**Electric linear actuators with servo drive: product brief**

**Who and why**
- Municipal recycling utilities buy clamp-and-press stations by open tender. Air cylinders now do the work, and compressed air is their largest running cost.
- We offer one set per station: a small and a large electric linear actuator, with the servo drive electronics for both.
- Tenders ask for spares that the utility's own fitters can order and change.

**Performance (small / large)**
- Stroke 100 / 150 mm; speed 125 / 150 mm/s
- Thrust 3,500 / 7,000 N rated, 5,250 / 10,500 N peak, push and pull
- Duty S3 25%
- Life: 4 million double strokes at a mean load of half the rated thrust
- Position known after a power cut, without a homing run
- After a stop signal or mains failure, rods halt within 15 mm

**Fit**
- Frames 65 / 85 mm square; only labels and electrical exits outside
- At most 245 / 325 mm behind the mounting face
- At most 3.5 / 9 kg, for one fitter
- Station plates 6 / 9 mm thick, with a 32 / 44 mm locating bore and M5 on a 50 mm square / M6 on a 66 mm square
- Rod threads M12 x 1.25 / M16 x 1.5. The station guides the load and keeps the rods from turning.
- Small: short tails into the station's junction box. Large: MS3102 shell 20 connectors.
- Drive space on the cabinet wall: 150 wide, 250 high, 200 mm deep, without plugs

**Environment and supply**
- Actuators: IP65, 0 to 65 °C. Cabinet: IP20, up to 45 °C.
- Three-phase 220 V, 16 A slow fuses
- RS485, 24 V signals, two separate 24 V stop channels
- All metal within reach earthed

**Volume, price, maker**
- 500 sets a year
- Tender price about €6,000 a set; build cost under €3,800
- We are a precision machine and sheet-metal shop with electronics assembly. We have no thread grinder, and no budget for casting or moulding tools.

The designer's answer:

**What the thrust and the life ask**

At 3,000 rpm, leads of 2.5 and 3 mm give 125 and 150 mm/s. Without losses, rated thrust takes 3,500 × 2.5 / 2π = 1.39 N m and 7,000 × 3 / 2π = 3.34 N m. Motors of 1.75 and 4.78 N m therefore allow screw efficiencies down to 80 and 70%. Peak thrust needs 2.1 and 5.0 N m before losses. The motors' peak current is twice the rated current, so about 3.5 and 9.5 N m are there.

Four million double strokes are 800 and 1,200 km, or 320 and 400 million turns. At half thrust the screws need dynamic capacities of 1,750 × ∛320 = 12 kN and 3,500 × ∛400 = 26 kN.

**Hiding the motor round the screw**

A motor in line behind the screw is simplest to build. Over its end turns it is 68 mm long in the small frame and 110 mm in the large. Added to the 219 and 292 mm that screw, bearings and encoder already fill, that makes 287 and 402 mm, against limits of 245 and 325. A motor alongside with a belt leaves the square frame.

So the motor surrounds the screw. A turning nut on a long threaded rod would fit too, but its thread would run out through the wiper. I invert the screw: the nut is as long as the travel and turns with the rotor, while a short screw with eight rollers rides on a smooth rod.

A ball screw at 2.5 mm lead has balls smaller than the lead, and in this diameter stays well below 12 kN. Planetary rollers spread the load over many flanks. Without a thread grinder we buy nut, rollers and screw as a matched set. The nut is clamped in our own 42CrMo4 rotor tube and keyed by two 3 mm pins.

**Carrying thrust to the station's plate**

A back-to-back angular contact pair at the front takes thrust both ways: 35 × 55 mm bearings in the small frame, 45 × 75 in the large. The bores follow from the nut inside the tube. The large tube is thinnest at its thread relief, 43.4 over 41.04 mm, or 157 mm². The lock nut's 120 N m gives about 13 kN, and the plug that clamps the roller nut adds up to 5 kN at its 40 N m. With all of the 10.5 kN peak on top, that is about 180 MPa.

A ring nut in the body clamps the outer rings against a shoulder. At 60 and 120 N m it holds about 5.3 and 7.8 kN; peak pull is 5.25 and 10.5, so both torques must rise. The front cap seats on the body, so the tie rods don't load the bearings. The rear bearing floats under a wave washer and leaves the rotor free to lengthen.

Four tie rods hold the housing together by sunk nuts, and run on through the station's plate to flange nuts. At 4 and 7 N m each rod holds about 4 and 5.8 kN. All four make 16 and 23 kN, above the peak thrusts, so the joints stay closed.

The small rod is weakest in pull, at the 6.4 mm relief of its stub: 5,250 / 32 = 163 MPa. Quenched and tempered 42CrMo4 yields at 650 MPa or more, above this and the tube's 180. The rod nut's preload, for which no torque is set, and fatigue at both reliefs' notches must still be worked out. The running face is ground and gets 10 µm of hard chrome, which leaves 0.03 mm of play in the bush.

**Housings: one die, then chips**

The bodies are extruded 6063, because the die puts in the tie-rod channels and flutes at little cost. The small body holds about 0.165 l of metal: 0.45 kg in aluminium, 1.3 kg in steel. Steel would take the cylinder to about 4 kg, over its 3.5 kg. Caps, rear housings and encoder covers are turned and milled from 6061, as casting tools are ruled out.

The small stator is shrunk in by 0.10 mm. Heated to 150 °C, the seat opens 0.17 mm and the stator drops in. At the 130 °C cut-out, aluminium gains at most 0.07 mm on steel. That equals the fit at its loose limit, and the large stator can lose 0.095 mm of 0.09. The body is cooler than the windings, but unless a heat sum shows enough grip, the shrink must grow.

**When the rod runs past its stroke**

There are 2 mm of overtravel at each end. Then the rod meets a coated washer on a polyurethane buffer. The washer lets the faces slide, so the screw doesn't jam against the stop. I estimate that a rotor coasting in at full speed presses the buffers 2 and 4 mm; this needs a test.

**Knowing where the rod is**

A multi-turn absolute encoder counts turns without power, which removes homing. It sits on the rotor's stub. A 0.3 mm spring plate keeps its body from turning but gives along and across the axis, so run-out hardly loads it.

**One drive for two axes**

Fins, power board and control board stack to 114 mm whatever number of axes they serve. Two such boxes don't fit in 150 mm, and they would double rectifier, bus and controller cost. One drive serves both motors.

Its extruded heat sink carries boards and covers. Two inverter modules and two bridges lie on a raised pad, and two 40 mm fans draw air along the fins. Covers are 1 mm DC01, laser cut, folded and powder coated, which needs no tools of their own. The three power headers have different coding ribs, so no plug enters another's header.

With both axes at rated power the lines carry about 11 A, under the 16 A fuses. At 25% duty that is 11 × √0.25 = 5.5 A rms. Each stop channel blocks the gate signals in its own buffer. A stop or a mains failure also drops relays that brake both motors through resistors.

**Wires and earth**

Phase wires rise through an 8 mm hole to the front block. Earth and thermal wires run through a way in the rear housing. The small cylinder's leads are potted in their blocks; the large one has sealed receptacles. No cable moves. Serrated washers bite through the coatings to earth the blocks and the drive's covers.

**Building it and opening it again**

Rod, rollers and nut go into the rotor from the rear, then key pins, plug and rear bearing. The stator is shrunk into the body. The rotor enters from the front and the ring nut locks it. Rear housing, tie rods and front cap follow, then the encoder is fitted and phased.

For a new bush or wiper, a fitter unbolts the cylinder and slides the cap off over the rod; the bearings stay clamped. Bearings, seals and connectors are standard sizes that a utility can order, the thrust bearings as matched pairs. Grease goes in through the plug's bore, with encoder cover and hub screw off, so the encoder's phase must be checked afterwards.

**Check against the brief**

- Stroke and speed: met, 100 / 150 mm and 125 / 150 mm/s.
- Rated and peak thrust: motor torque suffices; screw efficiency to be tested, reliefs, ring nuts and the stators' grip open as above.
- Duty: S3 25% at rated thrust and full speed, bolted to the plate; heating to be tested. Continuous running at that point is not allowed.
- Life: thrust bearings estimated at 1,200 / 1,600 km against 800 / 1,200. The screw's capacity is the supplier's to confirm, then to be tested.
- Position after a power cut: met.
- Halt within 15 mm: estimated at 10, to be tested; not met with a hanging load, which can sink on.
- Frame and length: met without holding brakes, 65 / 85 mm square and 219 / 292 mm.
- Mass: met without holding brakes. The aim was 2.7 / 7.5 kg; the pieces add up to about 3.2 / 8 kg without leads, still within the limits.
- Plate, rod threads and connectors: met in size, with plate and nut taking 11 / 15 mm of the tie rods' 12 / 16; the bosses still need a tolerance to enter their bores.
- Drive space: met, 132 × 220 × 174 mm of 150 × 250 × 200 over screw heads, lips and keys.
- IP65, IP20 and both temperature limits: to be tested.
- Supply and signals: headers and sockets are provided; their function to be tested.
- Stop channels: two provided, each with its own buffer; their function to be tested.
- Earthing: washers, bare joints and a strap bond housings, blocks and the drive's metal. The encoder covers' screws alone are no sure bond, as their heads sit on anodising and their threads in thread lock, so the covers' joint faces must stay bare too, which the model doesn't ask for yet. The small cylinder's outlet blocks lie on gaskets, and their screws bite through the coating by washers but also sit in thread lock, so we measure each block's bond to the earth wire before a cylinder leaves us. The push rods run in lined bushes and greased bearings, and rely on the station for their earth, so the mounting instructions must demand that the station earths the load bolted to each rod. The buyer hasn't agreed to this yet, so it stays open.
- Spares: partly met. Fitters can change wipers, bushes and fans; bearings, screw and encoder are workshop jobs. For these, the spares list offers the whole cylinder, ready phased, which costs the utility more. Whether tenders accept this has to be asked.
- Volume: no process here needs more than extrusion dies and cutting dies; our hours for 500 sets are still to be counted.
- Price: not costed; parts and labour must be summed against the €3,800 before release. The shared drive, bought screw sets, extruded bodies and untooled covers serve it.

Weak spots, of which I accept only the second and third:
- Neither cylinder has a holding brake, so a hanging load can sink with the power off. Each rotor must get a spring-applied brake for at least 2.1 / 5.0 N m, the peak thrust without losses, as it must also stop a rated load that is already sinking. Whether it fits the 26 / 33 mm and 0.3 / 1 kg left has to be worked out, and the connectors need poles for its two wires.
- The round rods rely on the station to keep them from turning.
- The small cylinder's plugs are not sealed and belong in the junction box.
- Each bus capacitor sees 5.5 A of ripple at full power against a 4 A rating; only the duty brings it to 2.8 A. A third capacitor would make it 3.7 A, and needs room on the power board.
- If the large motor's 12.8 A peak is an rms value, its crest is 18 A, all that the inverter module is rated for. The drive must then cap it at 9.6 A, which at 70% screw efficiency still gives peak thrust.

**What the cylinders still lack**

The model that follows has no holding brakes yet, and this holds up its release.

design.py (build123d, millimetres) builds the pieces and their assembly, and ends with product, the parts list, where each made piece names the folder of its shop programs. Its other words: bodies: what moves as one, the first standing still; joins: how the copies of a body hold; joints: a tree, each at 0 in the pose drawn; stops: copies that meet at the end of a range; couples: gears, screws, belts and cables; cables: drawn only; order: each copy with the way it comes from, and how far; show: about six seconds of the product at work; stands: false if it is held, hung or bolted down; mounted: what a wall, door or bench holds; carries: the load of its use; yearly: how many are made in a year; spec: the ratings, loads, sizes and flows of such a product; drives: what moves each axis; tolerances: datums, sizes and fits that matter, by piece. Part 1 of 3:

FILE: design.py
"""Two integrated servo cylinders with inverted roller screws, and their servo drive."""
import math
from types import SimpleNamespace

from build123d import *


# ---------------------------------------------------------------- the cylinders
# A cylinder's z runs rearward along its axis from the front face; its y points up.
FRAME_SIZES = dict(  # small frame, large frame
    name=("Small", "Large"),
    stands_at=((-3, 0), (183, -15)),
    yaw=(0, 0.5),
    stroke=(100, 150),
    drawn_out=(0, 65),
    lead=(2.5, 3),
    rated_n=(3500, 7000),
    peak_n=(5250, 10500),
    rated_nm=(1.75, 4.78),
    motor_kw=(0.55, 1.5),
    # housing
    side=(65, 85),
    corner_r=(7, 9),
    cap_l=(14, 15),
    body_l=(160, 225),
    housing_l=(38, 45),
    boss_d=(32, 44),
    boss_l=(14, 18),
    flat_w=(38, 50),  # of the body, between the tie rods' channels
    flute_r=(0.8, 1),
    flute_first=(8.5, 11),
    flute_pitch=(2.6, 3.4),
    web_d=(51, 70),  # the extruded hole, left as the bearings' shoulder
    pocket_d=(56, 64),  # room for the encoder
    service_r=(22, 28),  # the wire way
    earth_r=(23, 27),  # the earth screw
    dowel_at=((14, -29), (20, -39)),
    # extended tie rods: sunk DIN 546 nuts hold the cylinder together, DIN 6923 nuts hold it to the machine
    tie_pitch=(50, 66),
    tie_d=(5, 6),
    tie_thread=(0.8, 1),
    tie_hole=(5.5, 6.6),
    tie_proud=(12, 16),  # room for the machine's flange, up to 6 or 9 thick under the nuts
    tie_nut_af=(8, 10),
    tie_nut_flange=(11.8, 14.2),
    cap_nut=((9, 4.2), (11, 5)),  # diameter, height; tightened to 4 and 7 N m
    cap_nut_slot=((2, 1.5), (2.5, 2)),
    cap_nut_well=((9.5, 4.5), (11.5, 5.5)),
    # push rod
    rod_d=(18, 25),
    rod_proud=(4, 4),  # of the boss, when fully in
    flats_af=(15, 22),
    flats_l=(8, 12),
    end_d=(12, 16),  # ISO 4395 rod ends M12 x 1.25 and M16 x 1.5
    end_pitch=(1.25, 1.5),
    end_l=(30, 35),
    stub_d=(10, 14),
    stub_thread=(8, 12),
    stub_pitch=(1, 1.25),
    stop_ring_t=(3, 4),
    rod_nut_l=(4, 5),
    rod_nut_neck=(5, 8),
    bush=((20, 15), (28, 20)),  # outside, length
    wiper_d=(26, 35),
    # roller screw, by pitch diameters
    screw_d=(15, 21),
    roller_d=(5, 7),
    screw_l=(30, 38),
    nut_od=(30, 41),
    # End stops. A rotor that coasts in at full speed (13 and 54 J) presses its buffer 2 and 4 further, with 4 and 8 kN.
    # The rod slides on a coated washer, so that 1 to 2 and 4 to 7 N m free it again, under the motors' peak.
    buffer=((22, 8), (30, 14)),  # bore and free length, 55 Shore D
    # rotor and bearings
    thrust_type=(7907, 7009),
    thrust=((35, 55, 10), (45, 75, 16)),
    rear_type=(6003, 6004),
    rear=((17, 35, 10), (20, 42, 12)),
    rear_shoulder=(21, 25),
    wave_t=(0.5, 0.6),  # strip of the rear bearing's wave washer
    cap_recess_d=(46, 62),  # and the ring nut's bore
    lock_nut_d=(42, 54),
    pin_hole_d=(3, 4),  # for pin spanners
    collar_d=(39.5, 53),
    magnet_seat=(36, 47),
    plug_thread=(32, 43),
    # motor
    stator_od=(58, 76),
    stator_id=(42, 55),
    stator_shrink=(0.1, 0.12),  # set with the body at 150 C; still tight at the loose limits with the motor at its cut-out
    stack_z=(69, 114),
    stack_l=(50, 86),
    winding_od=(52, 68),
    winding_l=(9, 12),
    tooth_w=(4.5, 6),
    # blocks on top: power, then feedback
    block_z=((138, 201), (205, 263)),
    block_screw=(2.5, 3),
    block_screws=(((-11.2, 0), (11.2, 0)), ((-14.7, -14.7), (14.7, -14.7), (14.7, 14.7), (-14.7, 14.7))),
    block_thread_l=(3.9, 5),  # blind, so that no water follows a screw in
    wire_hole_back=(0, 10),
    # labels: width, length, front edge
    rating_label=((35, 68, 17), (44, 70, 17)),
    serial_label=((18, 38, 87), (15, 44, 110)),
)
EDGE = 0.5  # chamfers and lead-ins
SLIP = 0.04  # play of pilots and bonded seats
RUN = 0.03  # play of the chromed rod in its ISO 3547 bush
CHROME = 0.01  # on the running face, which is ground under size by it
TIGHT = 0.01  # bearing seats are k6
PRESS, WIPER_PRESS = 0.04, 0.2  # bush and wiper as sold
MOTOR_RPM = 3000
COVER_L, COVER_SPIGOT_L, COVER_FLOOR, COVER_WALL = 7, 5, 3, 3.5
HOUSING_SPIGOT_L, HOUSING_SPIGOT_WALL, HOUSING_WEB, WEB_HOLE = 7, 3.5, 3, 28
CORD, GROOVE_W, GROOVE_DEPTH, GROOVE_LAND = 1.5, 2, 1.2, 1.5  # O-rings
FLUTES, CHANNEL_GAP, PROFILE_R = 4, 0.8, 1.5
TIE_DEPTH, TIE_THREAD_L, TIE_THREAD_UNDER = 12, 16, 8
WIPER_L, WIPER_LAND = 5, 1
OVERTRAVEL, BUFFER_SQUEEZE, BUFFER_PLAY, WASHER_T, WASHER_PLAY = 2, 0.5, 0.2, 1.5, 0.4
LIP_T, LOCK_THREAD_L, RING_NUT_L, RUNNING_GAP = 3, 12, 10, 1
TAKE_UP = 1  # free travel of lock nut, ring nut and roller nut, so that the narrowest ISO 492 thrust pair is clamped too
FINE_PITCH, RELIEF_W, RELIEF_DEPTH, RELIEF_OVER = 1, 2.5, 0.8, 0.3  # threads of lock nut, ring nut and plug, five turns or more, and all reliefs
PLUG_PILOT_L, PLUG_FLOOR, PLUG_SHOULDER_L, GREASE_WAY_D = 4, 5, 3, 5
PIN_HOLE_D, PIN_HOLE_DEPTH, PLUG_PIN_DEPTH = 3, 3.5, 3  # for pin spanners
NOTCH_R, NOTCH_DEPTH, NOTCH_L = 3.2, 1.8, 9  # for a hook spanner
KEY_PIN_D, KEY_PIN_L, KEY_PIN_BACK = 3, 6, 2  # they key the roller nut behind the rollers' track
KEY_PIN_HOLE = 2.98  # reamed under size, so that every m6 pin is a press fit
ROLLERS, CARRIER_T, CLIP_T, CARRIER_ROOM = 8, 2.5, 1, 4
SLOTS, POLES, STAGGER, AIR_GAP, MAGNET_OVER = 12, 8, 7.5, 0.5, 2
WAVE_H, WAVE_FREE = 2, 2.6  # fitted, free
DOWEL_D, DOWEL_L, DOWEL_HOLE, WIRE_WAY_D, EARTH_ANGLE, SWITCH_ANGLE = 2, 8, 2.2, 5, 35, 115
TAG_T, TAGS = 0.8, {3: (5.5, 8, 2.4), 4: (8, 13, 3.6)}  # ring terminals: ring, reach, barrel
ENCODER_D, ENCODER_L, ENCODER_HUB, ENCODER_BORE, ENCODER_SEAT, ENCODER_PITCH = 35, 18, 12, 8, 10, 21
PLATE_T, PLATE_RING, PLATE_RING_W, PLATE_PITCH, PLATE_ARM = 0.3, 35, 1.2, 48, 6
PLATE_ROOM_D, PLATE_ROOM = 38, 1  # the spring plate is free to bend both ways
OUTLET_W, OUTLET_L, OUTLET_H, OUTLET_R, OUTLET_EDGE = 30, 20, 13, 2.5, 1
OUTLET_POCKET, OUTLET_POCKET_R, LEAD_HOLE, LEAD_Z = (14, 15, 11.5), 2.2, 8, 6
GROMMET_WALL, GROMMET_LIP, STRAP, STRAP_HEAD, POTTING_Y = 1.25, 1, (2.5, 1), (5, 4.7, 3.6), 1
BLOCK_W, BLOCK_H, BLOCK_R, BLOCK_BORE = 43, 22, 4, 30
GASKET_WELL, GASKET_RING = 36, (31, 35.6)
FLANGE_W, FLANGE_T, BARREL_D, BARREL_H, REAR_SHELL = 38.1, 3.2, 31.75, 19, (28.6, 9)  # MIL-DTL-5015, MS3102 shell 20, holes on a 29.4 square
BARREL_PITCH, BARREL_TURNS, BARREL_TEETH, BARREL_TOOTH = 25.4 / 18, 7, 16, (2.4, 1.2)  # 1 1/4-18 UNEF, drawn as rings
WIRE_HOLE, WIRE_BUSH_L, BUSH_PLAY = 8, 5, 0.2
GASKET_T, GASKET_SEATED, LABEL_T = 1, 0.8, 0.2
LEAD_D = 6
POWER_PLUG, FEEDBACK_PLUG = (14, 27, 14), (10, 24, 10)
COARSE = {2.5: 0.45, 3: 0.5, 4: 0.7, 5: 0.8, 6: 1}  # ISO 261 pitches
CLEAR = {2.5: 2.9, 3: 3.4, 4: 4.5, 5: 5.5}  # ISO 273 holes
COUNTERBORE = {2.5: (5, 5.5), 3: (6, 3.3)}  # ISO 4762 heads
LOCK_WASHER = {2.5: (2.7, 4.8, 0.5), 3: (3.2, 6, 0.8), 4: (4.3, 8, 1)}  # serrated washers as tightened, without their teeth
COUNTERSINK = 9.2  # ISO 10642 M4


def frame(column):
    """One frame's sizes, with the stations along its axis that follow from them."""
    f = SimpleNamespace(**{key: pair[column] for key, pair in FRAME_SIZES.items()})
    f.housing_z = f.cap_l + f.body_l
    f.cover_z = f.housing_z + f.housing_l
    f.bush_z = -f.boss_l + WIPER_L + WIPER_LAND
    f.recess_z = f.bush_z + f.bush[1]
    f.lock_nut_z = f.recess_z + RUNNING_GAP
    f.nut_id = f.screw_d + 2 * f.roller_d
    f.well_d, f.well_l = f.nut_id + 2, f.buffer[1] - BUFFER_SQUEEZE + WASHER_T  # for a buffer and its washer
    f.nut_z = f.lock_nut_z + LIP_T + f.well_l
    f.bearing_z = f.nut_z + LOCK_THREAD_L
    f.collar_z = f.bearing_z + 2 * f.thrust[2]
    f.ring_thread, f.pilot_d = f.thrust[1] + 2, f.thrust[1] + 3
    f.spigot_l = f.bearing_z - RING_NUT_L - RUNNING_GAP - f.cap_l
    f.front_groove_z = f.cap_l + f.spigot_l - GROOVE_LAND - GROOVE_W
    f.pack_l = f.stop_ring_t + f.screw_l + f.rod_nut_l
    f.stub_l = f.pack_l + f.rod_nut_neck
    f.neck_d = f.stub_thread + 4
    f.nut_l = f.stroke + f.pack_l + 2 * OVERTRAVEL
    f.tube_z = f.nut_z + TAKE_UP
    f.plug_z = f.nut_z + f.nut_l
    f.plug_l = f.well_l + PLUG_FLOOR
    f.rear_z = f.plug_z + f.plug_l + PLUG_SHOULDER_L
    f.web_z = f.rear_z + f.rear[2] + WAVE_H
    f.pocket_z = f.web_z + HOUSING_WEB
    f.floor_z = f.rear_z - 1.5
    f.magnet_z = f.stack_z - MAGNET_OVER
    f.magnet_l = f.stack_l + 2 * MAGNET_OVER
    f.shoulder_z = f.nut_z + OVERTRAVEL + f.stroke - f.drawn_out
    f.rod_l = f.shoulder_z + f.drawn_out + f.boss_l + f.rod_proud
    f.rod_ground = f.rod_d - RUN - 2 * CHROME
    f.stub_flat = f.stub_thread / 2 + 0.2
    f.ring_d = f.nut_id - 1
    f.stator_bore, f.stator_seat = f.stator_od + SLIP, f.stator_od - f.stator_shrink
    f.plug_pin_r = (f.rear_shoulder + f.pin_hole_d + 1) / 2
    f.ring_pin_r = (f.cap_recess_d + f.ring_thread - FINE_PITCH) / 4
    f.rod_nut_pin_r = (f.stub_thread + f.ring_d) / 4
    f.earth_at = (f.earth_r * math.cos(math.radians(EARTH_ANGLE)), f.earth_r * math.sin(math.radians(EARTH_ANGLE)))
    f.ties = [(x * f.tie_pitch / 2, y * f.tie_pitch / 2) for x, y in ((-1, -1), (1, -1), (1, 1), (-1, 1))]
    return f


SMALL, LARGE = frame(0), frame(1)

# ---------------------------------------------------------------- the drive
# It lies on its back: x from the cover's left side, y from the red end, z up.
DRIVE_AT, DRIVE_YAW = (-242, 1), -3
DRIVE_W, DRIVE_D, DRIVE_H = 127, 198, 172
BASE_T, BASE_LIP, BASE_R = 4, 11, 3
BASE_SLOTS, BASE_SLOT_W, BASE_SLOT_L = (17, 108), 5.5, 9  # for M5 screws
BASE_SCREWS = (20, 99, 178)
EARTH_SCREWS, EARTH_Y = (53, 69), -6
WALL_X, WALL_T = 77, 10
RIDGE_X, EAVE_Z, ROOF_T, TOP_FIN_Z, TOP_FIN_T, EAVE_W = 85, 155, 5, 146.5, 3.5, 6
FINS, FIN_Z, FIN_PITCH, FIN_ROOT, FIN_TIP = 18, 11, 7.5, 3.6, 2.6  # under the top fin
BOSS_X, BOSS_Z, BOSS_R = 75.5, (37, 132), 4.5
BOSS_L, BOSS_CUT = 14, 12  # between their ends the bosses are milled off, clear of the power board's leads
LEDGE, LEDGE_TOP, LEDGE_END = 2.5, 170.7, 3  # under the grey panel's free edge
FAN_S, FAN_T, FAN_PITCH, FAN_HOLE, FAN_FLANGE, FAN_BORE, FAN_HUB, FAN_BLADES = 40, 20, 32, 3.5, 3.5, 37.4, 22, 7
FAN_X, FAN_Z, FAN_WIRE_HOLE, FAN_WIRE_D = 105.8, (45, 105), (175, 47), 12  # the hole lies behind the power board's safe side
FAN_CONNECTOR_AT, FAN_CONNECTOR, FAN_POLE_PITCH = (173.5, 56), (12, 6, 18), 2.5  # on the floor of the fans' pocket
FAN_LOOP = ((112, 176), (120, 180), (123, 187), (120, 194), (112, 197), (97, 197), (92, 195), (90, 191), (92, 187), (97, 185))  # spare lead between the fans, to plug them in with the duct off
FAN_POCKET_X, FAN_POCKET_L, FAN_POCKET_TOP, FAN_POCKET_R = 85.5, 30, 143.5, 10
SHEET, BEND_R = 1, 1
COVER_X, COVER_TOP, COVER_R = 80.5, 162, 4
FOOT_W, FOOT_END, FOOT_RELIEF = 13, 8, (1.5, 3)  # stiffens the side wall's lower edge
VENT_X, VENT_PITCH, VENTS, VENT_W = 42.5, 4.9, 6, 2.4
VENT_Z, VENT_ROW_PITCH, VENT_ROWS, VENT_L = 30, 35.5, 4, 31
PANEL_GAP, PANEL_FRONT, PANEL_SKIRT = 0.5, 14, 22
PANEL_SCREW_Z, PANEL_SCREWS_Y, PANEL_SCREW_X, CLINCH_HOLE = 156, (30, 168), 30, 4.2
DUCT_Y, DUCT_X, DUCT_Z = 140, 70, (5, 154)
GUARD_SLOT, GUARD_PITCH, GUARD_LENGTHS = 4, 6, (18, 30, 35, 35, 30, 18)
KEYPAD_AT, KEYPAD, KEYPAD_T = (38, 35.5), (56, 31), 0.5
DISPLAY_Y, DISPLAY, WINDOW, WINDOW_T = 30, (40, 12), (42, 14), 1
KEYS, KEY_Y, KEY_PITCH, KEY_HOLE, KEY_H = 5, 45, 8.5, 4.5, 12
DISPLAY_POSTS, DISPLAY_POST_L = [(x, y) for x in (13, 63) for y in (23.5, 47.5)], 10
BOARD_T, BOARD_HOLE, ACCESS_HOLE = 1.6, 3.2, 8
DISPLAY_BOARD = (7, 12, 69, 55)
BOARD_Y, BOARD_Z, BOARD_STEP = (1.5, 192), 20, (58, 150)
POWER_TOP, CONTROL_TOP, SHORT_STUD, LONG_STUD = 169, 166, 10, 50
STUDS = [(10, 27), (10, 143), (185, 27), (185, 143), (92, 143)]
POWER_X = WALL_X - SHORT_STUD  # the board's underside
CONTROL_X, CONTROL_T = POWER_X - BOARD_T - LONG_STUD, 2  # the control board's top and thickness
MODULES, MODULE, MODULE_ROWS, LEAD_RISE = ((112, 104), (164, 104)), (44.4, 22, 5.4), 25.2, 11.7  # SDIP-25L
MODULE_PITCH, MODULE_SLOT_OFF = 39.3, -0.83  # its screw slots lie nearer to the signal leads
MODULE_POWER_LEADS = (-20.6, -15.9, -11.2, -6.5, 0, 6.5, 11.2, 15.9, 20.6)
MODULE_SIGNAL_LEADS = (-20.85, -18.5, -14.9, -12.55, -10.2, -6.6, -4.25, -0.65, 1.7, 4.05, 7.65, 10, 13.6, 15.95, 18.3, 20.65)
BRIDGES, BRIDGE, BRIDGE_LEADS = ((24, 108), (60, 108)), (28.6, 28.6, 7.3), ((-9, -2.6), (-9, 9), (9, 9), (9, -9))  # GBPC-W
CAPACITORS, CAPACITOR, CAPACITOR_PITCH = ((24, 70), (62, 70)), (35, 30), 10
PAD_Z, PAD_T = (90, 124), 2  # the raised, skimmed band under modules and bridges: their leads stand 2 proud of the board
HEADER_PITCH, HEADER_H, HEADER_L, HEADER_PINS = 7.62, 12, 12, 10
MAINS_HEADER, LARGE_HEADER, SMALL_HEADER = (81, 5, 3), (127, 5, 4), (169, 4, 1)  # y, poles, and the pole with the coding rib: no plug enters another's header
CODING_RIB = (2, 2.2)
DSUB_H, DSUB_SHELL, DSUB_LOCKS, DSUB_EARS = 12.5, 6, 9.12, 2.9  # board locks: behind the flange, in from its ends
DSUBS = ((76.5, 30.8), (123, 53), (169.5, 30.8))  # y, flange length: DE-9, DB-25, DE-9
RJ45, RJ45_Z, RJ45_PEGS, MOUTH_Y = (16, 15.8, 13.4), (87.5, 105), (6, 11.43), 0.1
DIN, DIN_Z, DIN_AXIS, DIN_HOLE = (14, 13, 13), 126, 6.5, 11
RESISTOR_AT, RESISTOR, RESISTOR_PITCH, RESISTOR_EAR = (40, 99), (40, 120, 8), 130, 1.5
STRAP_PLATE_AT, STRAP_WALL_AT, SENSOR_AT = (50, 14), (42, 12), (150, 50)  # bonding strap and heat sink sensor
RIBBON_AT, RIBBON_CORES, DISPLAY_RIBBON_AT, DISPLAY_PLUG_AT = (157, 27), 26, (40, 142), (38, 18)
FAN_PLUGS, RESISTOR_PLUG_AT, SENSOR_PLUGS = ((186, 40), (186, 50)), (32, 28), ((181, 50), (181, 60))

UP = (Align.CENTER, Align.CENTER, Align.MIN)
DOWN = (Align.CENTER, Align.CENTER, Align.MAX)


def chamfered(corners):
    """(diameter, z) points of a closed outline; a corner with a third number is broken by that much."""
    points = []
    for k, (d, z, *edge) in enumerate(corners):
        if not edge:
            points.append((d, z))
            continue
        for to in (corners[k - 1], corners[(k + 1) % len(corners)]):
            share = edge[0] / math.hypot((to[0] - d) / 2, to[1] - z)
            points.append((d + (to[0] - d) * share, z + (to[1] - z) * share))
    return points


def half_section(*corners):
    """The sketch of a turned shape, to be revolved about z."""
    with BuildSketch(Plane.XZ) as section:
        Polygon(*[(d / 2, z) for d, z in chamfered(corners)], align=None)
    return section.sketch


def ring_section(bore, outside, z, length, edge=0):
    """The sketch of a plain ring or groove."""
    corners = [(bore, z), (outside, z), (outside, z + length), (bore, z + length)]
    return half_section(*[(*corner, edge) if edge else corner for corner in corners])


def top_face(f, z):
    """A plane on the cylinder's top at station z, with its y pointing forward."""
    return Plane(origin=(0, f.side / 2, z), x_dir=(1, 0, 0), z_dir=(0, 1, 0))


def tapped(d, engaged):
    """Depth of a blind thread for a screw that goes in so far."""
    return engaged + 2 * COARSE[d]


# ---------------------------------------------------------------- made pieces of a cylinder
def body_section(f):
    """The extruded profile: a channel at each corner for a tie rod, two bands of flutes on each side."""
    half = f.side / 2
    floor = f.tie_pitch / 2 - (f.tie_d / 2 + CHANNEL_GAP) / math.sqrt(2)
    with BuildSketch() as channel:
        with BuildLine():
            ThreePointArc((f.flat_w / 2, half), (floor, floor), (half, f.flat_w / 2))
            Polyline((half, f.flat_w / 2), (half, half), (f.flat_w / 2, half))
        make_face()
    with BuildSketch() as section:
        Rectangle(f.side, f.side)
        with PolarLocations(0, 4):
            add(channel.sketch, mode=Mode.SUBTRACT)
        fillet(section.vertices(), PROFILE_R)
        with Locations(*[(x * half, y * (f.flute_first + k * f.flute_pitch)) for x in (-1, 1) for y in (-1, 1) for k in range(FLUTES)]):
            Circle(f.flute_r, mode=Mode.SUBTRACT)
        Circle(f.web_d / 2, mode=Mode.SUBTRACT)
    return section.sketch


def winding_relief(f):
    """Diameter and length of the room for the front end turns, where the extruded hole is too narrow for them."""
    return (f.winding_od + 2, f.winding_l + 2) if f.winding_od + 2 > f.web_d else None


def make_body(f):
    step, pilot = f.stack_z - f.cap_l, f.spigot_l + RUNNING_GAP / 2
    seat, mouth, depth = f.thrust[1], f.bearing_z - f.cap_l + TAKE_UP, f.collar_z - f.cap_l
    with BuildPart() as body:
        extrude(body_section(f), amount=f.body_l)
        revolve(half_section(  # the front cap's pilot, the ring nut's thread, the bearings' seat
            (0, 0), (f.pilot_d + 2 * EDGE, 0), (f.pilot_d, EDGE), (f.pilot_d, pilot), (f.ring_thread, pilot), (f.ring_thread, mouth),
            (seat, mouth, 0.3), (seat, depth), (0, depth)), Axis.Z, mode=Mode.SUBTRACT)
        revolve(ring_section(f.ring_thread - 1, f.ring_thread + RELIEF_OVER, mouth - RELIEF_W, RELIEF_W), Axis.Z, mode=Mode.SUBTRACT)
        revolve(half_section(  # the stator's shrink seat, and a wider bore that leads to it
            (0, step), (f.stator_seat, step), (f.stator_seat, step + f.stack_l), (f.stator_bore, step + f.stack_l + 2), (f.stator_bore, f.body_l - EDGE),
            (f.stator_bore + 2 * EDGE, f.body_l), (0, f.body_l)), Axis.Z, mode=Mode.SUBTRACT)
        if relief := winding_relief(f):
            with Locations((0, 0, step)):
                Cylinder(relief[0] / 2, relief[1], align=DOWN, mode=Mode.SUBTRACT)
        with Locations(top_face(f, f.block_z[0] - f.cap_l)):
            with Locations((0, -f.wire_hole_back)):
                Hole(WIRE_HOLE / 2, f.side / 4)
            with Locations(*f.block_screws):
                Hole(f.block_screw / 2, f.block_thread_l)
        with Locations((*f.dowel_at, f.body_l)):
            Hole(DOWEL_HOLE / 2, DOWEL_L / 2 + 1)
    return body.part


def make_front_cap(f):
    spigot, tip = f.pilot_d - SLIP, f.cap_l + f.spigot_l
    with BuildPart() as cap:
        with BuildSketch():
            RectangleRounded(f.side, f.side, f.corner_r)
        extrude(amount=f.cap_l)
        chamfer(cap.edges().group_by(Axis.Z)[0], EDGE)
        revolve(half_section((0, 0), (0, -f.boss_l), (f.boss_d, -f.boss_l, 3 * EDGE), (f.boss_d, 0)), Axis.Z)
        revolve(half_section((0, f.cap_l), (spigot, f.cap_l), (spigot, tip, EDGE), (0, tip)), Axis.Z)
        revolve(ring_section(f.pilot_d - 2 * GROOVE_DEPTH, spigot, f.front_groove_z, GROOVE_W), Axis.Z, mode=Mode.SUBTRACT)
        wiper_floor, land = -f.boss_l + WIPER_L, f.rod_d + 0.6
        revolve(half_section(  # seats of wiper and bush, and room for the lock nut
            (0, -f.boss_l), (f.wiper_d + 2 * EDGE, -f.boss_l), (f.wiper_d, -f.boss_l + EDGE), (f.wiper_d, wiper_floor),
            (land, wiper_floor), (land, f.bush_z), (f.bush[0], f.bush_z), (f.bush[0], f.recess_z, EDGE),
            (f.cap_recess_d, f.recess_z), (f.cap_recess_d, tip), (0, tip)), Axis.Z, mode=Mode.SUBTRACT)
        with Locations(*[Location((x, y, 0), (180, 0, 0)) for x, y in f.ties]):
            CounterBoreHole(f.tie_hole / 2, f.cap_nut_well[0] / 2, f.cap_nut_well[1])
    return cap.part


def make_ring_nut(f):
    """Clamps the thrust pair's outer rings against the body's shoulder, whatever the tie rods do; tightened to 60 and 120 N m."""
    with BuildPart() as nut:
        revolve(ring_section(f.cap_recess_d, f.ring_thread, 0, RING_NUT_L, EDGE), Axis.Z)
        with PolarLocations(f.ring_pin_r, 4):
            Cylinder(f.pin_hole_d / 2, PIN_HOLE_DEPTH, align=UP, mode=Mode.SUBTRACT)
    return nut.part


def make_rear_housing(f):
    floor, web, pocket = (z - f.housing_z for z in (f.floor_z, f.web_z, f.pocket_z))
    tip, recess = -HOUSING_SPIGOT_L, f.stator_od - 2 * HOUSING_SPIGOT_WALL
    with BuildPart() as housing:
        with BuildSketch():
            RectangleRounded(f.side, f.side, f.corner_r)
        extrude(amount=f.housing_l)
        revolve(half_section((0, 0), (0, tip), (f.stator_od, tip, EDGE), (f.stator_od, 0)), Axis.Z)
        revolve(ring_section(f.stator_od - 2 * GROOVE_DEPTH, f.stator_od, tip + GROOVE_LAND, GROOVE_W), Axis.Z, mode=Mode.SUBTRACT)
        revolve(half_section(  # room for the rotor's end, the bearing's seat, the web, the encoder's pocket
            (0, tip), (recess, tip), (recess, floor), (f.rear[1], floor, EDGE), (f.rear[1], web), (WEB_HOLE, web), (WEB_HOLE, pocket - PLATE_ROOM),
            (PLATE_ROOM_D, pocket - PLATE_ROOM), (PLATE_ROOM_D, pocket), (f.pocket_d, pocket), (f.pocket_d, f.housing_l - EDGE), (f.pocket_d + 2 * EDGE, f.housing_l), (0, f.housing_l)), Axis.Z, mode=Mode.SUBTRACT)
        with Locations(*f.ties):
            Hole(f.tie_d / 2, tapped(f.tie_d, TIE_DEPTH))
        with Locations(f.dowel_at):
            Hole(DOWEL_D / 2, DOWEL_L / 2)
        with Locations((0, f.service_r)):
            Hole(WIRE_WAY_D / 2)
        with Locations(*[(x * PLATE_PITCH / 2, 0, pocket) for x in (-1, 1)], (*f.earth_at, pocket)):
            Cylinder(3 / 2, tapped(3, 5), align=DOWN, mode=Mode.SUBTRACT)  # spring plate and earth screws
        with Locations(*[(x, y, f.housing_l) for x, y in f.ties]):
            Hole(3 / 2, tapped(3, 6.5))
        with Locations(top_face(f, f.block_z[1] - f.housing_z)):
            with Locations((0, -f.wire_hole_back)):
                Hole(WIRE_HOLE / 2, f.side / 4)
            with Locations(*f.block_screws):
                Hole(f.block_screw / 2, f.block_thread_l)
    return housing.part


def make_encoder_cover(f):
    spigot, tip = f.pocket_d - SLIP, -COVER_SPIGOT_L
    with BuildPart() as cover:
        with BuildSketch():
            RectangleRounded(f.side, f.side, f.corner_r)
        extrude(amount=COVER_L)
        chamfer(cover.edges().group_by(Axis.Z)[-1], EDGE)
        revolve(half_section((0, 0), (0, tip), (spigot, tip, EDGE), (spigot, 0)), Axis.Z)
        revolve(ring_section(f.pocket_d - 2 * GROOVE_DEPTH, spigot, tip + GROOVE_LAND, GROOVE_W), Axis.Z, mode=Mode.SUBTRACT)
        with Locations((0, 0, COVER_L - COVER_FLOOR)):
            Cylinder(f.pocket_d / 2 - COVER_WALL, COVER_L + COVER_SPIGOT_L, align=DOWN, mode=Mode.SUBTRACT)
        with Locations(*[(x, y, COVER_L) for x, y in f.ties]):
            CounterBoreHole(CLEAR[3] / 2, COUNTERBORE[3][0] / 2, COUNTERBORE[3][1])
    return cover.part


def tie_rod_length(f):
    return f.tie_proud + f.housing_z + TIE_DEPTH


def make_tie_rod(f):
    with BuildPart() as rod:
        Cylinder(f.tie_d / 2, tie_rod_length(f), align=UP)
        chamfer(rod.edges().filter_by(GeomType.CIRCLE), EDGE)
    return rod.part


def make_rotor_tube(f):
    seat, collar, magnets = (z - f.tube_z for z in (f.bearing_z, f.collar_z, f.magnet_z))
    end, bore = f.plug_z + f.plug_l - f.tube_z, f.nut_od + SLIP
    journal, sleeve, thread = f.thrust[0] + TIGHT, f.magnet_seat - SLIP, end - f.plug_l + PLUG_PILOT_L
    with BuildPart() as tube:
        revolve(half_section(
            (bore, 0, 0.3), (f.thrust[0], 0, 0.7), (f.thrust[0], seat), (journal, seat), (journal, collar), (f.collar_d, collar),
            (f.collar_d, magnets), (sleeve, magnets), (sleeve, end, 0.3), (f.plug_thread, end, 0.3), (f.plug_thread, thread), (bore, thread)), Axis.Z)
        revolve(ring_section(f.thrust[0] - 2 * RELIEF_DEPTH, f.collar_d, seat - 2, RELIEF_W), Axis.Z, mode=Mode.SUBTRACT)
        revolve(ring_section(bore, f.plug_thread + RELIEF_OVER, thread, RELIEF_W), Axis.Z, mode=Mode.SUBTRACT)
        with Locations(Plane(origin=(0, 0, end - f.plug_l - KEY_PIN_BACK), z_dir=(1, 0, 0))):
            Hole(KEY_PIN_HOLE / 2)
    return tube.part


def make_lock_nut(f):
    """Preloads the thrust pair; its step keeps the roller nut in the tube, and its well holds the front buffer. Tightened to 60 and 120 N m."""
    length, step = f.bearing_z - f.lock_nut_z, f.nut_z - f.lock_nut_z
    with BuildPart() as nut:
        revolve(half_section(
            (f.rod_d + 2, 0, EDGE), (f.lock_nut_d, 0, EDGE), (f.lock_nut_d, length, EDGE), (f.thrust[0], length, 0.3),
            (f.thrust[0], step), (f.well_d, step, 0.3), (f.well_d, LIP_T), (f.rod_d + 2, LIP_T)), Axis.Z)
        revolve(ring_section(f.thrust[0] - 1, f.thrust[0] + RELIEF_OVER, step, RELIEF_W), Axis.Z, mode=Mode.SUBTRACT)
        with PolarLocations(f.lock_nut_d / 2 - NOTCH_DEPTH + NOTCH_R, 4):
            Cylinder(NOTCH_R, NOTCH_L, align=UP, mode=Mode.SUBTRACT)
    return nut.part


def make_rotor_plug(f):
    """Clamps the roller nut, holds the rear buffer, carries the rear bearing and turns the encoder. Its bore is the screw's grease way, which the hub screw shuts.
    Tightened to only 20 and 40 N m, as it pushes against the lock nut."""
    seat, shoulder, stub = f.rear[0] + TIGHT, f.plug_l + PLUG_SHOULDER_L, ENCODER_BORE - TIGHT
    seat_end, end = shoulder + f.rear[2], f.pocket_z + ENCODER_SEAT - f.plug_z
    with BuildPart() as plug:
        revolve(half_section(
            (f.well_d, 0), (f.nut_od, 0, 0.3), (f.nut_od, PLUG_PILOT_L + RELIEF_W), (f.plug_thread, PLUG_PILOT_L + RELIEF_W),
            (f.plug_thread, f.plug_l, 0.7), (f.rear_shoulder, f.plug_l), (f.rear_shoulder, shoulder), (seat, shoulder), (seat, seat_end, EDGE),
            (stub, seat_end), (stub, end, EDGE), (0, end), (0, f.well_l), (f.well_d, f.well_l)), Axis.Z)
        Cylinder(GREASE_WAY_D / 2, seat_end - 2, align=UP, mode=Mode.SUBTRACT)
        with Locations((0, 0, end)):
            Hole((3 - COARSE[3]) / 2)
            Hole(3 / 2, tapped(3, 6))
        with Locations((0, 0, f.plug_l)):
            with PolarLocations(f.plug_pin_r, 2):
                Cylinder(f.pin_hole_d / 2, PLUG_PIN_DEPTH, align=DOWN, mode=Mode.SUBTRACT)
    return plug.part


def make_push_rod(f):
    """z = 0 is the shoulder that the stop ring bears on."""
    d, stub, neck = f.rod_ground, f.stub_d - RUN, f.rod_d - 1
    nose, flats = -f.rod_l, -f.rod_l - f.flats_l
    tip, seat_end = flats - f.end_l, f.stop_ring_t + f.screw_l - 1
    with BuildPart() as rod:
        revolve(half_section(
            (0, tip), (f.end_d, tip, 1), (f.end_d, flats), (neck, flats, EDGE), (neck, nose - 1.5), (d, nose), (d, 0, 0.3),
            (stub, 0), (stub, seat_end, 0.3), (f.stub_thread, seat_end), (f.stub_thread, f.stub_l, 0.8), (0, f.stub_l)), Axis.Z)
        revolve(ring_section(f.end_d - 2 * RELIEF_DEPTH - 0.4, f.end_d, flats - RELIEF_W, RELIEF_W), Axis.Z, mode=Mode.SUBTRACT)
        revolve(ring_section(f.stub_thread - 2 * RELIEF_DEPTH, f.stub_thread, seat_end, RELIEF_W), Axis.Z, mode=Mode.SUBTRACT)
        with Locations(*[(x * (f.flats_af + f.rod_d) / 2, 0, flats) for x in (-1, 1)]):
            Box(f.rod_d, f.rod_d, f.flats_l - 1.5, align=UP, mode=Mode.SUBTRACT)  # spanner flats
        with Locations((f.stub_flat + f.stub_d / 2, 0, f.stop_ring_t)):
            Box(f.stub_d, f.stub_d, f.screw_l, align=UP, mode=Mode.SUBTRACT)  # the flat that keys the screw
    return rod.part


def make_stop_ring(f):
    with BuildPart() as ring:
        revolve(ring_section(f.stub_d, f.ring_d, 0, f.stop_ring_t, EDGE), Axis.Z)
    return ring.part


def make_rod_nut(f):
    """Its face meets the rear thrust washer; its neck passes through that into the plug's well."""
    end = f.rod_nut_l + f.rod_nut_neck
    with BuildPart() as nut:
        revolve(half_section((f.stub_thread, 0, EDGE), (f.ring_d, 0, EDGE), (f.ring_d, f.rod_nut_l, EDGE), (f.neck_d, f.rod_nut_l), (f.neck_d, end, EDGE), (f.stub_thread, end, EDGE)), Axis.Z)
        with PolarLocations(f.rod_nut_pin_r, 2):
            Hole(PIN_HOLE_D / 2)
    return nut.part


def make_buffer(f):
    """At its free length."""
    with BuildPart() as buffer:
        revolve(ring_section(f.buffer[0], f.well_d - BUFFER_PLAY, 0, f.buffer[1]), Axis.Z)
    return buffer.part


def make_thrust_washer(f):
    """Lies on a buffer, caught behind the roller nut's end. The rod's stop slides on it, and so doesn't jam."""
    with BuildPart() as washer:
        with BuildSketch():
            Circle((f.well_d - WASHER_PLAY) / 2)
            Circle(f.rod_d / 2 + 0.5, mode=Mode.SUBTRACT)
        extrude(amount=WASHER_T)
    return washer.part


def make_spring_plate():
    """Holds the encoder against turning. Its four thin arcs give way along the axis, and across it at under 1 kN/mm."""
    with BuildPart() as plate:
        with BuildSketch():
            SlotCenterToCenter(PLATE_PITCH, PLATE_ARM)
            Circle((PLATE_RING + PLATE_RING_W) / 2)
            with BuildSketch(mode=Mode.SUBTRACT) as window:
                Circle((PLATE_RING - PLATE_RING_W) / 2)
                with PolarLocations(PLATE_RING / 2, 2, 90):
                    SlotCenterToCenter(PLATE_RING - ENCODER_PITCH, PLATE_ARM, mode=Mode.SUBTRACT)
                fillet([v for v in window.vertices() if abs(abs(v.X) - PLATE_ARM / 2) < 0.01 and abs(v.Y) > ENCODER_PITCH / 2 + 1], EDGE)
            with PolarLocations(PLATE_PITCH / 2, 2):
                Circle(CLEAR[3] / 2, mode=Mode.SUBTRACT)
            with PolarLocations(ENCODER_PITCH / 2, 2, 90):
                Circle(CLEAR[2.5] / 2, mode=Mode.SUBTRACT)
        extrude(amount=PLATE_T)
    return plate.part


def make_outlet_block():
    """The lead leaves through its +y wall."""
    with BuildPart() as block:
        with BuildSketch():
            RectangleRounded(OUTLET_W, OUTLET_L, OUTLET_R)
        extrude(amount=OUTLET_H)
        chamfer(block.edges().group_by(Axis.Z)[-1], OUTLET_EDGE)
        with BuildSketch():
            RectangleRounded(*OUTLET_POCKET[:2], OUTLET_POCKET_R)
        extrude(amount=OUTLET_POCKET[2], mode=Mode.SUBTRACT)
        with Locations(*[(x, y, OUTLET_H) for x, y in SMALL.block_screws]):
            CounterBoreHole(CLEAR[2.5] / 2, COUNTERBORE[2.5][0] / 2, COUNTERBORE[2.5][1])
        with Locations(Plane(origin=(0, OUTLET_L / 2, LEAD_Z), z_dir=(0, 1, 0))):
            Hole(LEAD_HOLE / 2, OUTLET_L / 2)
    return block.part


def make_outlet_gasket():
    with BuildPart() as gasket:
        with BuildSketch():
            RectangleRounded(OUTLET_W, OUTLET_L, OUTLET_R)
            RectangleRounded(*OUTLET_POCKET[:2], OUTLET_POCKET_R, mode=Mode.SUBTRACT)
            with Locations(*SMALL.block_screws):
                Circle(CLEAR[2.5] / 2, mode=Mode.SUBTRACT)
        extrude(amount=GASKET_T)
    return gasket.part


def make_connector_block():
    with BuildPart() as block:
        with BuildSketch():
            RectangleRounded(BLOCK_W, BLOCK_W, BLOCK_R)
        extrude(amount=BLOCK_H)
        chamfer(block.edges().group_by(Axis.Z)[-1], EDGE)
        Hole(BLOCK_BORE / 2)
        with Locations((0, 0, 0), (0, 0, BLOCK_H)):
            Cylinder(GASKET_WELL / 2, 2 * GASKET_SEATED, mode=Mode.SUBTRACT)  # the gaskets lie sunk, so that metal seats on metal
        with Locations(*LARGE.block_screws):
            Hole(CLEAR[3] / 2)
    return block.part


def make_connector_gasket():
    with BuildPart() as gasket:
        with BuildSketch():
            Circle(GASKET_RING[1] / 2)
            Circle(GASKET_RING[0] / 2, mode=Mode.SUBTRACT)
        extrude(amount=GASKET_T)
    return gasket.part


def make_label(size):
    with BuildPart() as label:
        with BuildSketch():
            RectangleRounded(size[0], size[1], 1)
        extrude(amount=LABEL_T)
    return label.part


# ---------------------------------------------------------------- made pieces of the drive
def side_plane(x):
    """A plane across the drive at x, whose sketch axes are y and z."""
    return Plane.YZ.offset(x)


def end_plane(y):
    """A plane across the drive at y, whose sketch axes are x and z; it looks toward the red end."""
    return Plane.XZ.offset(-y)


def module_screws():
    return [(y + side * MODULE_PITCH / 2, z + MODULE_SLOT_OFF) for y, z in MODULES for side in (-1, 1)]


def heat_sink_section():
    """The extruded profile in x and z: wall, pad, screw bosses, ledge, fins, and the hollow sloping roof."""
    root, slope = WALL_X + WALL_T, (DRIVE_H - EAVE_Z) / (DRIVE_W - RIDGE_X)
    under_roof = lambda x: (x, DRIVE_H - ROOF_T - slope * (x - RIDGE_X))
    with BuildSketch() as section:
        Polygon((WALL_X, BASE_T), (root, BASE_T), (root, TOP_FIN_Z), (DRIVE_W, TOP_FIN_Z), (DRIVE_W, EAVE_Z), (RIDGE_X, DRIVE_H), (WALL_X, DRIVE_H), align=None)
        fillet([v for v in section.vertices() if v.X > root or v.X == RIDGE_X], PROFILE_R)
        with BuildSketch(mode=Mode.SUBTRACT) as void:
            Polygon((root, TOP_FIN_Z + TOP_FIN_T), (DRIVE_W - EAVE_W, TOP_FIN_Z + TOP_FIN_T), under_roof(DRIVE_W - EAVE_W), under_roof(root), align=None)
            fillet(void.vertices(), 0.8)
        with Locations(*[(BOSS_X, z) for z in BOSS_Z]):
            Circle(BOSS_R)
        with Locations((WALL_X, sum(PAD_Z) / 2)):
            RectangleRounded(2 * PAD_T, PAD_Z[1] - PAD_Z[0], EDGE)
        with Locations((WALL_X, LEDGE_TOP)):
            RectangleRounded(2 * LEDGE, LEDGE, EDGE, align=(Align.CENTER, Align.MAX))
        for k in range(FINS):
            z, tip = FIN_Z + k * FIN_PITCH, DRIVE_W - FIN_TIP / 2
            Polygon((root, z - FIN_ROOT / 2), (tip, z - FIN_TIP / 2), (tip, z + FIN_TIP / 2), (root, z + FIN_ROOT / 2), align=None)
            with Locations((tip, z)):
                Circle(FIN_TIP / 2)
        fillet([v for v in section.vertices() if abs(v.X - root) < 0.01 and BASE_T + 1 < v.Y < TOP_FIN_Z - 1], PROFILE_R)
    return section.sketch


def make_heat_sink():
    with BuildPart() as sink:
        with BuildSketch(end_plane(0)):
            add(heat_sink_section())
        extrude(amount=-DRIVE_D)
        with BuildSketch(side_plane(FAN_POCKET_X)):
            with Locations((DRIVE_D, 0)):
                RectangleRounded(2 * FAN_POCKET_L, 2 * FAN_POCKET_TOP, FAN_POCKET_R)
        extrude(amount=DRIVE_W, mode=Mode.SUBTRACT)
        with BuildSketch(side_plane(WALL_X)):
            with Locations(*[(DRIVE_D / 2, z) for z in BOSS_Z]):
                SlotOverall(DRIVE_D - 2 * BOSS_L, BOSS_CUT)
        extrude(amount=-2 * BOSS_R, mode=Mode.SUBTRACT)
        with Locations(side_plane(WALL_X - PAD_T)):
            with Locations(*module_screws()):
                Cylinder(3 / 2, tapped(3, 5.5), align=UP, mode=Mode.SUBTRACT)
            with Locations(*BRIDGES):
                Cylinder(4 / 2, tapped(4, 5), align=UP, mode=Mode.SUBTRACT)
        with Locations(side_plane(WALL_X)):
            with Locations((0, LEDGE_TOP), (DRIVE_D, LEDGE_TOP)):
                Box(2 * LEDGE_END, 3 * LEDGE, LEDGE, align=DOWN, mode=Mode.SUBTRACT)  # room for the panel's flanges
            with Locations(*STUDS, SENSOR_AT):
                Cylinder(3 / 2, tapped(3, 5.5), align=UP, mode=Mode.SUBTRACT)
            with Locations(STRAP_WALL_AT):
                Cylinder(4 / 2, tapped(4, 6.2), align=UP, mode=Mode.SUBTRACT)
            with Locations(FAN_WIRE_HOLE):
                Hole(FAN_WIRE_D / 2, WALL_T)
        with Locations(end_plane(0), end_plane(DRIVE_D)):
            with Locations(*[(BOSS_X, z) for z in BOSS_Z]):
                Hole(4 / 2, tapped(4, 7))
        with Locations(*[(WALL_X + WALL_T / 2, y, BASE_T) for y in BASE_SCREWS]):
            Hole(4 / 2, tapped(4, 8))
    return sink.part


def resistor_screws():
    return [(RESISTOR_AT[0], RESISTOR_AT[1] + side * RESISTOR_PITCH / 2) for side in (-1, 1)]


def mounting_plate_outline():
    with BuildSketch() as outline:
        with Locations(((DRIVE_W - SHEET) / 2, DRIVE_D / 2)):
            RectangleRounded(DRIVE_W + SHEET, DRIVE_D + 2 * BASE_LIP, BASE_R)
        with Locations(*[(x, y) for x in BASE_SLOTS for y in (-BASE_LIP, DRIVE_D + BASE_LIP)]):
            SlotOverall(2 * BASE_SLOT_L, BASE_SLOT_W, rotation=90, mode=Mode.SUBTRACT)
    return outline.sketch


def make_mounting_plate():
    with BuildPart() as plate:
        extrude(mounting_plate_outline(), amount=BASE_T)
        with Locations(*[(x, EARTH_Y) for x in EARTH_SCREWS], STRAP_PLATE_AT):
            Hole(4 / 2)
        with Locations(*resistor_screws()):
            Hole(3 / 2)
        with Locations(*[Location((WALL_X + WALL_T / 2, y, 0), (180, 0, 0)) for y in BASE_SCREWS]):
            CounterSinkHole(CLEAR[4] / 2, COUNTERSINK / 2, counter_sink_angle=90)
    return plate.part


def vents():
    return [(VENT_X + k * VENT_PITCH, VENT_Z + row * VENT_ROW_PITCH) for k in range(VENTS) for row in range(VENT_ROWS)]


def jack_window():
    """Middle and size of the opening for both RJ45 jacks, in x and z."""
    return (CONTROL_X + RJ45[2] / 2, sum(RJ45_Z) / 2), (RJ45[2] + 2, RJ45_Z[1] - RJ45_Z[0] + RJ45[0] + 1)


def make_red_cover():
    with BuildPart() as cover:
        with BuildSketch(Plane.XY.offset(BASE_T)):
            with Locations((COVER_X, DRIVE_D / 2)):
                RectangleRounded(2 * (COVER_X + SHEET), DRIVE_D + 2 * SHEET, BEND_R + SHEET)
                RectangleRounded(2 * COVER_X, DRIVE_D, BEND_R, mode=Mode.SUBTRACT)
            split(bisect_by=side_plane(COVER_X), keep=Keep.BOTTOM)
        extrude(amount=COVER_TOP - BASE_T)
        fillet(cover.edges().filter_by(Axis.Y).group_by(Axis.X)[-1].group_by(Axis.Z)[-1], COVER_R)
        with Locations((-SHEET, FOOT_END, BASE_T)):
            Box(SHEET, DRIVE_D - 2 * FOOT_END, FOOT_RELIEF[1], align=Align.MIN, mode=Mode.SUBTRACT)
        foot_y = FOOT_END + FOOT_RELIEF[0]
        with BuildSketch(Plane(origin=(-SHEET, foot_y, BASE_T), x_dir=(0, 0, 1), z_dir=(0, -1, 0))):
            add(flange_section(FOOT_W))
            with Locations((BEND_R + SHEET, 0)):
                Rectangle(FOOT_RELIEF[1], SHEET, align=(Align.MIN, Align.MAX))
        extrude(amount=2 * foot_y - DRIVE_D)
        with BuildSketch(end_plane(0), end_plane(DRIVE_D + SHEET)):
            with Locations(*vents()):
                SlotOverall(VENT_L, VENT_W, rotation=90)
            with Locations(*[(BOSS_X, z) for z in BOSS_Z]):
                Circle(CLEAR[4] / 2)
        extrude(amount=SHEET, mode=Mode.SUBTRACT)
        with BuildSketch(end_plane(0)):
            with Locations(jack_window()[0]):
                RectangleRounded(*jack_window()[1], EDGE)
            with Locations((CONTROL_X + DIN_AXIS, DIN_Z)):
                Circle(DIN_HOLE / 2)
        extrude(amount=SHEET, mode=Mode.SUBTRACT)
        with Locations(*panel_screws()):
            Hole(CLEAR[3] / 2, 2 * SHEET)
    return cover.part


def panel_screws():
    """Planes on the red cover's outside, looking out."""
    return [*[Plane(origin=(-SHEET, y, PANEL_SCREW_Z), z_dir=(-1, 0, 0)) for y in PANEL_SCREWS_Y], Plane(origin=(PANEL_SCREW_X, DRIVE_D + SHEET, PANEL_SCREW_Z), z_dir=(0, 1, 0))]


def header_length(poles):
    return poles * HEADER_PITCH


def key_places():
    return [(KEYPAD_AT[0] + (k - (KEYS - 1) / 2) * KEY_PITCH, KEY_Y) for k in range(KEYS)]


def panel_openings():
    with BuildSketch() as openings:
        for y, poles, _ in (MAINS_HEADER, LARGE_HEADER, SMALL_HEADER):
            with Locations((POWER_X - BOARD_T - HEADER_H / 2, y)):
                RectangleRounded(HEADER_H + 1.5, header_length(poles) + 1.5, EDGE)
        for y, length in DSUBS:
            with Locations((CONTROL_X + DSUB_H / 2, y)):
                RectangleRounded(DSUB_H + 3, length + 1.5, EDGE)
        with Locations((KEYPAD_AT[0], DISPLAY_Y)):
            RectangleRounded(WINDOW[0] + 0.4, WINDOW[1] + 0.4, EDGE)
        with Locations(*key_places()):
            Circle(KEY_HOLE / 2 + 0.25)
        with Locations(*DISPLAY_POSTS):
            Circle(CLINCH_HOLE / 2)
    return openings.sketch


def flange_section(depth):
    """A flange hanging from a sheet's edge at x = 0, with its bend; the sheet's top is y = 0."""
    bend = BEND_R + SHEET
    with BuildSketch() as section:
        with Locations((bend, -bend)):
            Circle(bend)
            Circle(BEND_R, mode=Mode.SUBTRACT)
            Rectangle(bend, bend, align=(Align.MAX, Align.MIN), mode=Mode.INTERSECT)
        with Locations((0, -bend)):
            Rectangle(SHEET, depth - bend, align=(Align.MIN, Align.MAX))
    return section.sketch


def make_grey_panel():
    bend, right = BEND_R + SHEET, WALL_X - PANEL_GAP
    with BuildPart() as panel:
        with BuildSketch(Plane.XY.offset(DRIVE_H)):
            with Locations((bend, bend)):
                Rectangle(right - bend, DRIVE_D - 2 * bend, align=Align.MIN)
            add(panel_openings(), mode=Mode.SUBTRACT)
        extrude(amount=-SHEET)
        for origin, inward, along, depth, length in (
                ((bend, 0, DRIVE_H), (0, 1, 0), (1, 0, 0), PANEL_FRONT, right - bend),
                ((right, DRIVE_D, DRIVE_H), (0, -1, 0), (-1, 0, 0), PANEL_SKIRT, right - bend),
                ((0, DRIVE_D - bend, DRIVE_H), (1, 0, 0), (0, -1, 0), PANEL_SKIRT, DRIVE_D - 2 * bend)):
            with BuildSketch(Plane(origin=origin, x_dir=inward, z_dir=along)):
                add(flange_section(depth))
            extrude(amount=length)
        with Locations(*panel_screws()):
            Hole(CLINCH_HOLE / 2, 3 * SHEET)
    return panel.part


def fan_screws():
    return [(FAN_X + x * FAN_PITCH / 2, z + y * FAN_PITCH / 2) for z in FAN_Z for x in (-1, 1) for y in (-1, 1)]


def duct_openings():
    with BuildSketch() as openings:
        for z in FAN_Z:
            for k, length in enumerate(GUARD_LENGTHS):
                with Locations((FAN_X, z + (k - (len(GUARD_LENGTHS) - 1) / 2) * GUARD_PITCH)):
                    SlotOverall(length, GUARD_SLOT)
        with Locations(*fan_screws()):
            Circle(CLEAR[3] / 2)
        with Locations(*[(BOSS_X, z) for z in BOSS_Z]):
            Circle(CLEAR[4] / 2)
    return openings.sketch

def make_fan_duct():
    back = DRIVE_D + SHEET
    with BuildPart() as duct:
        with BuildSketch(Plane.XY.offset(DUCT_Z[0])) as section:
            Polygon((DRIVE_W, DUCT_Y), (DRIVE_W + SHEET, DUCT_Y), (DRIVE_W + SHEET, back + SHEET), (DUCT_X, back + SHEET), (DUCT_X, back), (DRIVE_W, back), align=None)
            fillet(section.vertices().sort_by_distance((DRIVE_W, back))[0], BEND_R)
            fillet(section.vertices().sort_by_distance((DRIVE_W + SHEET, back + SHEET))[0], BEND_R + SHEET)
        extrude(amount=DUCT_Z[1] - DUCT_Z[0])
        with BuildSketch(end_plane(back + SHEET)):
            add(duct_openings())
        extrude(amount=SHEET, mode=Mode.SUBTRACT)
    return duct.part


def make_keypad_foil():
    with BuildPart() as foil:
        with BuildSketch():
            RectangleRounded(*KEYPAD, 1.5)
            with Locations((0, DISPLAY_Y - KEYPAD_AT[1])):
                RectangleRounded(*DISPLAY, EDGE, mode=Mode.SUBTRACT)
            with Locations(*[(x - KEYPAD_AT[0], y - KEYPAD_AT[1]) for x, y in key_places()]):
                Circle(KEY_HOLE / 2, mode=Mode.SUBTRACT)
        extrude(amount=KEYPAD_T)
    return foil.part


def make_display_window():
    with BuildPart() as window:
        with BuildSketch():
            RectangleRounded(*WINDOW, EDGE)
        extrude(amount=WINDOW_T)
    return window.part


def main_board_outline(top, hand):
    """Corners of the power or control board; its x is the drive's y times hand, its y the drive's z."""
    corners = [(BOARD_Y[0], BOARD_Z), (BOARD_Y[1], BOARD_Z), (BOARD_Y[1], top), (BOARD_STEP[0], top), BOARD_STEP, (BOARD_Y[0], BOARD_STEP[1])]
    return [(hand * y, z) for y, z in corners[::hand]]


def make_power_board():
    with BuildPart() as board:
        with BuildSketch() as outline:
            Polygon(*main_board_outline(POWER_TOP, -1), align=None)
            fillet(outline.vertices(), 1)
            with Locations(*[(-y, z) for y, z in STUDS]):
                Circle(BOARD_HOLE / 2, mode=Mode.SUBTRACT)
            with Locations(*[(-y, z) for y, z in (*module_screws(), *BRIDGES)]):
                Circle(ACCESS_HOLE / 2, mode=Mode.SUBTRACT)
            with Locations(*[(-y + side * CAPACITOR_PITCH / 2, z) for y, z in CAPACITORS for side in (-1, 1)]):
                Circle(2 / 2, mode=Mode.SUBTRACT)
            with Locations(*[(-y + x, z + MODULE_ROWS / 2) for y, z in MODULES for x in MODULE_POWER_LEADS]):
                Circle(1.5 / 2, mode=Mode.SUBTRACT)
            with Locations(*[(-y + x, z - MODULE_ROWS / 2) for y, z in MODULES for x in MODULE_SIGNAL_LEADS]):
                Circle(1.1 / 2, mode=Mode.SUBTRACT)
            with Locations(*[(-y + x, z + up) for y, z in BRIDGES for x, up in BRIDGE_LEADS]):
                Circle(1.4 / 2, mode=Mode.SUBTRACT)
        extrude(amount=BOARD_T)
    return board.part


def make_control_board():
    with BuildPart() as board:
        with BuildSketch() as outline:
            Polygon(*main_board_outline(CONTROL_TOP, 1), align=None)
            fillet(outline.vertices(), 1)
            locks = [(y + side * (length / 2 - DSUB_EARS), CONTROL_TOP - DSUB_LOCKS) for y, length in DSUBS for side in (-1, 1)]
            pegs = [(MOUTH_Y + RJ45_PEGS[0], z + side * RJ45_PEGS[1] / 2) for z in RJ45_Z for side in (-1, 1)]
            with Locations(*STUDS, *locks, *pegs):
                Circle(BOARD_HOLE / 2, mode=Mode.SUBTRACT)
        extrude(amount=CONTROL_T)
    return board.part


def make_display_board():
    x0, y0, x1, y1 = DISPLAY_BOARD
    with BuildPart() as board:
        with BuildSketch():
            with Locations(((x0 + x1) / 2, (y0 + y1) / 2)):
                RectangleRounded(x1 - x0, y1 - y0, 1)
            with Locations(*DISPLAY_POSTS):
                Circle(BOARD_HOLE / 2, mode=Mode.SUBTRACT)
        extrude(amount=BOARD_T)
    return board.part


# ---------------------------------------------------------------- bought pieces of a cylinder
def make_ring(bore, outside, length, edge=0):
    with BuildPart() as ring:
        revolve(ring_section(bore, outside, 0, length, edge), Axis.Z)
    return ring.part


def make_stator_stack(f):
    slot_in = f.stator_id / 2 + 0.8
    with BuildSketch() as slots:
        Circle(f.winding_od / 2)
        Circle(slot_in, mode=Mode.SUBTRACT)
        with PolarLocations(f.stator_od / 2, SLOTS, 180 / SLOTS):
            Rectangle(f.stator_od - f.stator_id, f.tooth_w, mode=Mode.SUBTRACT)
    with BuildPart() as stack:
        revolve(ring_section(f.stator_id, f.stator_od, 0, f.stack_l), Axis.Z)
        extrude(slots.sketch, amount=f.stack_l, mode=Mode.SUBTRACT)
        with Locations((0, 0, f.stack_l / 2)):
            with PolarLocations(f.stator_id / 2, SLOTS):
                Box(2.4, 1.2, f.stack_l + 2, rotation=(3, 0, 0), mode=Mode.SUBTRACT)  # skewed slot mouths
    return stack.part


def make_stator_windings(f):
    with BuildPart() as windings:
        revolve(ring_section(f.stator_id + 1.8, f.winding_od - 0.2, -f.winding_l, f.stack_l + 2 * f.winding_l, 0.8), Axis.Z)
        with Locations((0, 0, f.stack_l / 2)):
            with PolarLocations(f.stator_od / 2, SLOTS, 180 / SLOTS):
                Box(f.stator_od - f.stator_id, f.tooth_w + 0.2, f.stack_l, mode=Mode.SUBTRACT)  # the teeth
        with Locations((0, 0, -f.winding_l), (0, 0, f.stack_l + f.winding_l)):
            with PolarLocations(f.stator_od / 2, SLOTS):
                Box(f.stator_od - f.stator_id, 1, 1.5 * f.winding_l, mode=Mode.SUBTRACT)  # between the coils
    return windings.part


def make_magnet_rotor(f):
    """Two rows of eight magnets on a thin steel sleeve."""
    outside = f.stator_id - 2 * AIR_GAP
    with BuildPart() as rotor:
        revolve(ring_section(f.magnet_seat, outside, 0, f.magnet_l), Axis.Z)
        for row in (0, 1):
            with Locations((0, 0, row * f.magnet_l / 2)):
                with PolarLocations(f.magnet_seat / 2 + 0.4, POLES, row * STAGGER):
                    Box(outside, 2, f.magnet_l / 2, align=(Align.MIN, Align.CENTER, Align.MIN), mode=Mode.SUBTRACT)
    return rotor.part


def make_thermal_switch():
    with BuildPart() as switch:
        Box(8, 2.6, 6, align=UP)
        fillet(switch.edges().filter_by(Axis.Z), 0.8)
    return switch.part


def make_roller_nut(f):
    with BuildPart() as nut:
        revolve(ring_section(f.nut_id, f.nut_od, 0, f.nut_l, 0.3), Axis.Z)
        with BuildSketch(Plane.YZ):
            with Locations((0, f.nut_l)):
                SlotCenterToCenter(2 * (KEY_PIN_BACK + TAKE_UP), KEY_PIN_D + SLIP, rotation=90)  # slots for the key pins
        extrude(amount=f.nut_od, both=True, mode=Mode.SUBTRACT)
    return nut.part


def make_screw_spindle(f):
    end = f.screw_d - 1
    with BuildPart() as screw:
        revolve(half_section((0, 0), (end, 0), (end, CARRIER_ROOM), (f.screw_d, CARRIER_ROOM), (f.screw_d, f.screw_l - CARRIER_ROOM),
                             (end, f.screw_l - CARRIER_ROOM), (end, f.screw_l), (0, f.screw_l)), Axis.Z)
        for z in (0.3, f.screw_l - 0.3 - CLIP_T):
            revolve(ring_section(end - 0.8, end, z, CLIP_T), Axis.Z, mode=Mode.SUBTRACT)
        with BuildSketch():
            Circle(f.stub_d / 2)
            split(bisect_by=Plane.YZ.offset(f.stub_flat + RUN), keep=Keep.BOTTOM)
        extrude(amount=f.screw_l, mode=Mode.SUBTRACT)
    return screw.part


def make_roller(f):
    """Journal, timing gear, thread, timing gear, journal."""
    d, journal, length, pitch, gear = f.roller_d - SLIP, f.roller_d / 2, f.screw_l - 2 * CARRIER_ROOM, f.lead / 3, 3
    turns = int((length - 2 * gear) / pitch)
    thread = [(d - pitch * (k % 2), length / 2 + (k - turns) * pitch / 2) for k in range(2 * turns + 1)]
    with BuildPart() as roller:
        revolve(half_section((0, -CARRIER_T), (journal, -CARRIER_T), (journal, 0), (d, 0), *thread, (d, length), (journal, length), (journal, length + CARRIER_T), (0, length + CARRIER_T)), Axis.Z)
    return roller.part


def make_carrier_ring(f):
    with BuildPart() as ring:
        revolve(ring_section(f.screw_d - 1 + 2 * SLIP, f.ring_d, 0, CARRIER_T), Axis.Z)
        with PolarLocations((f.screw_d + f.roller_d) / 2, ROLLERS):
            Hole(f.roller_d / 4 + SLIP / 2)
    return ring.part


def make_circlip(f):
    with BuildPart() as clip:
        revolve(ring_section(f.screw_d - 1.8, f.screw_d + 1.5, 0, CLIP_T), Axis.Z, revolution_arc=330)
    return clip.part
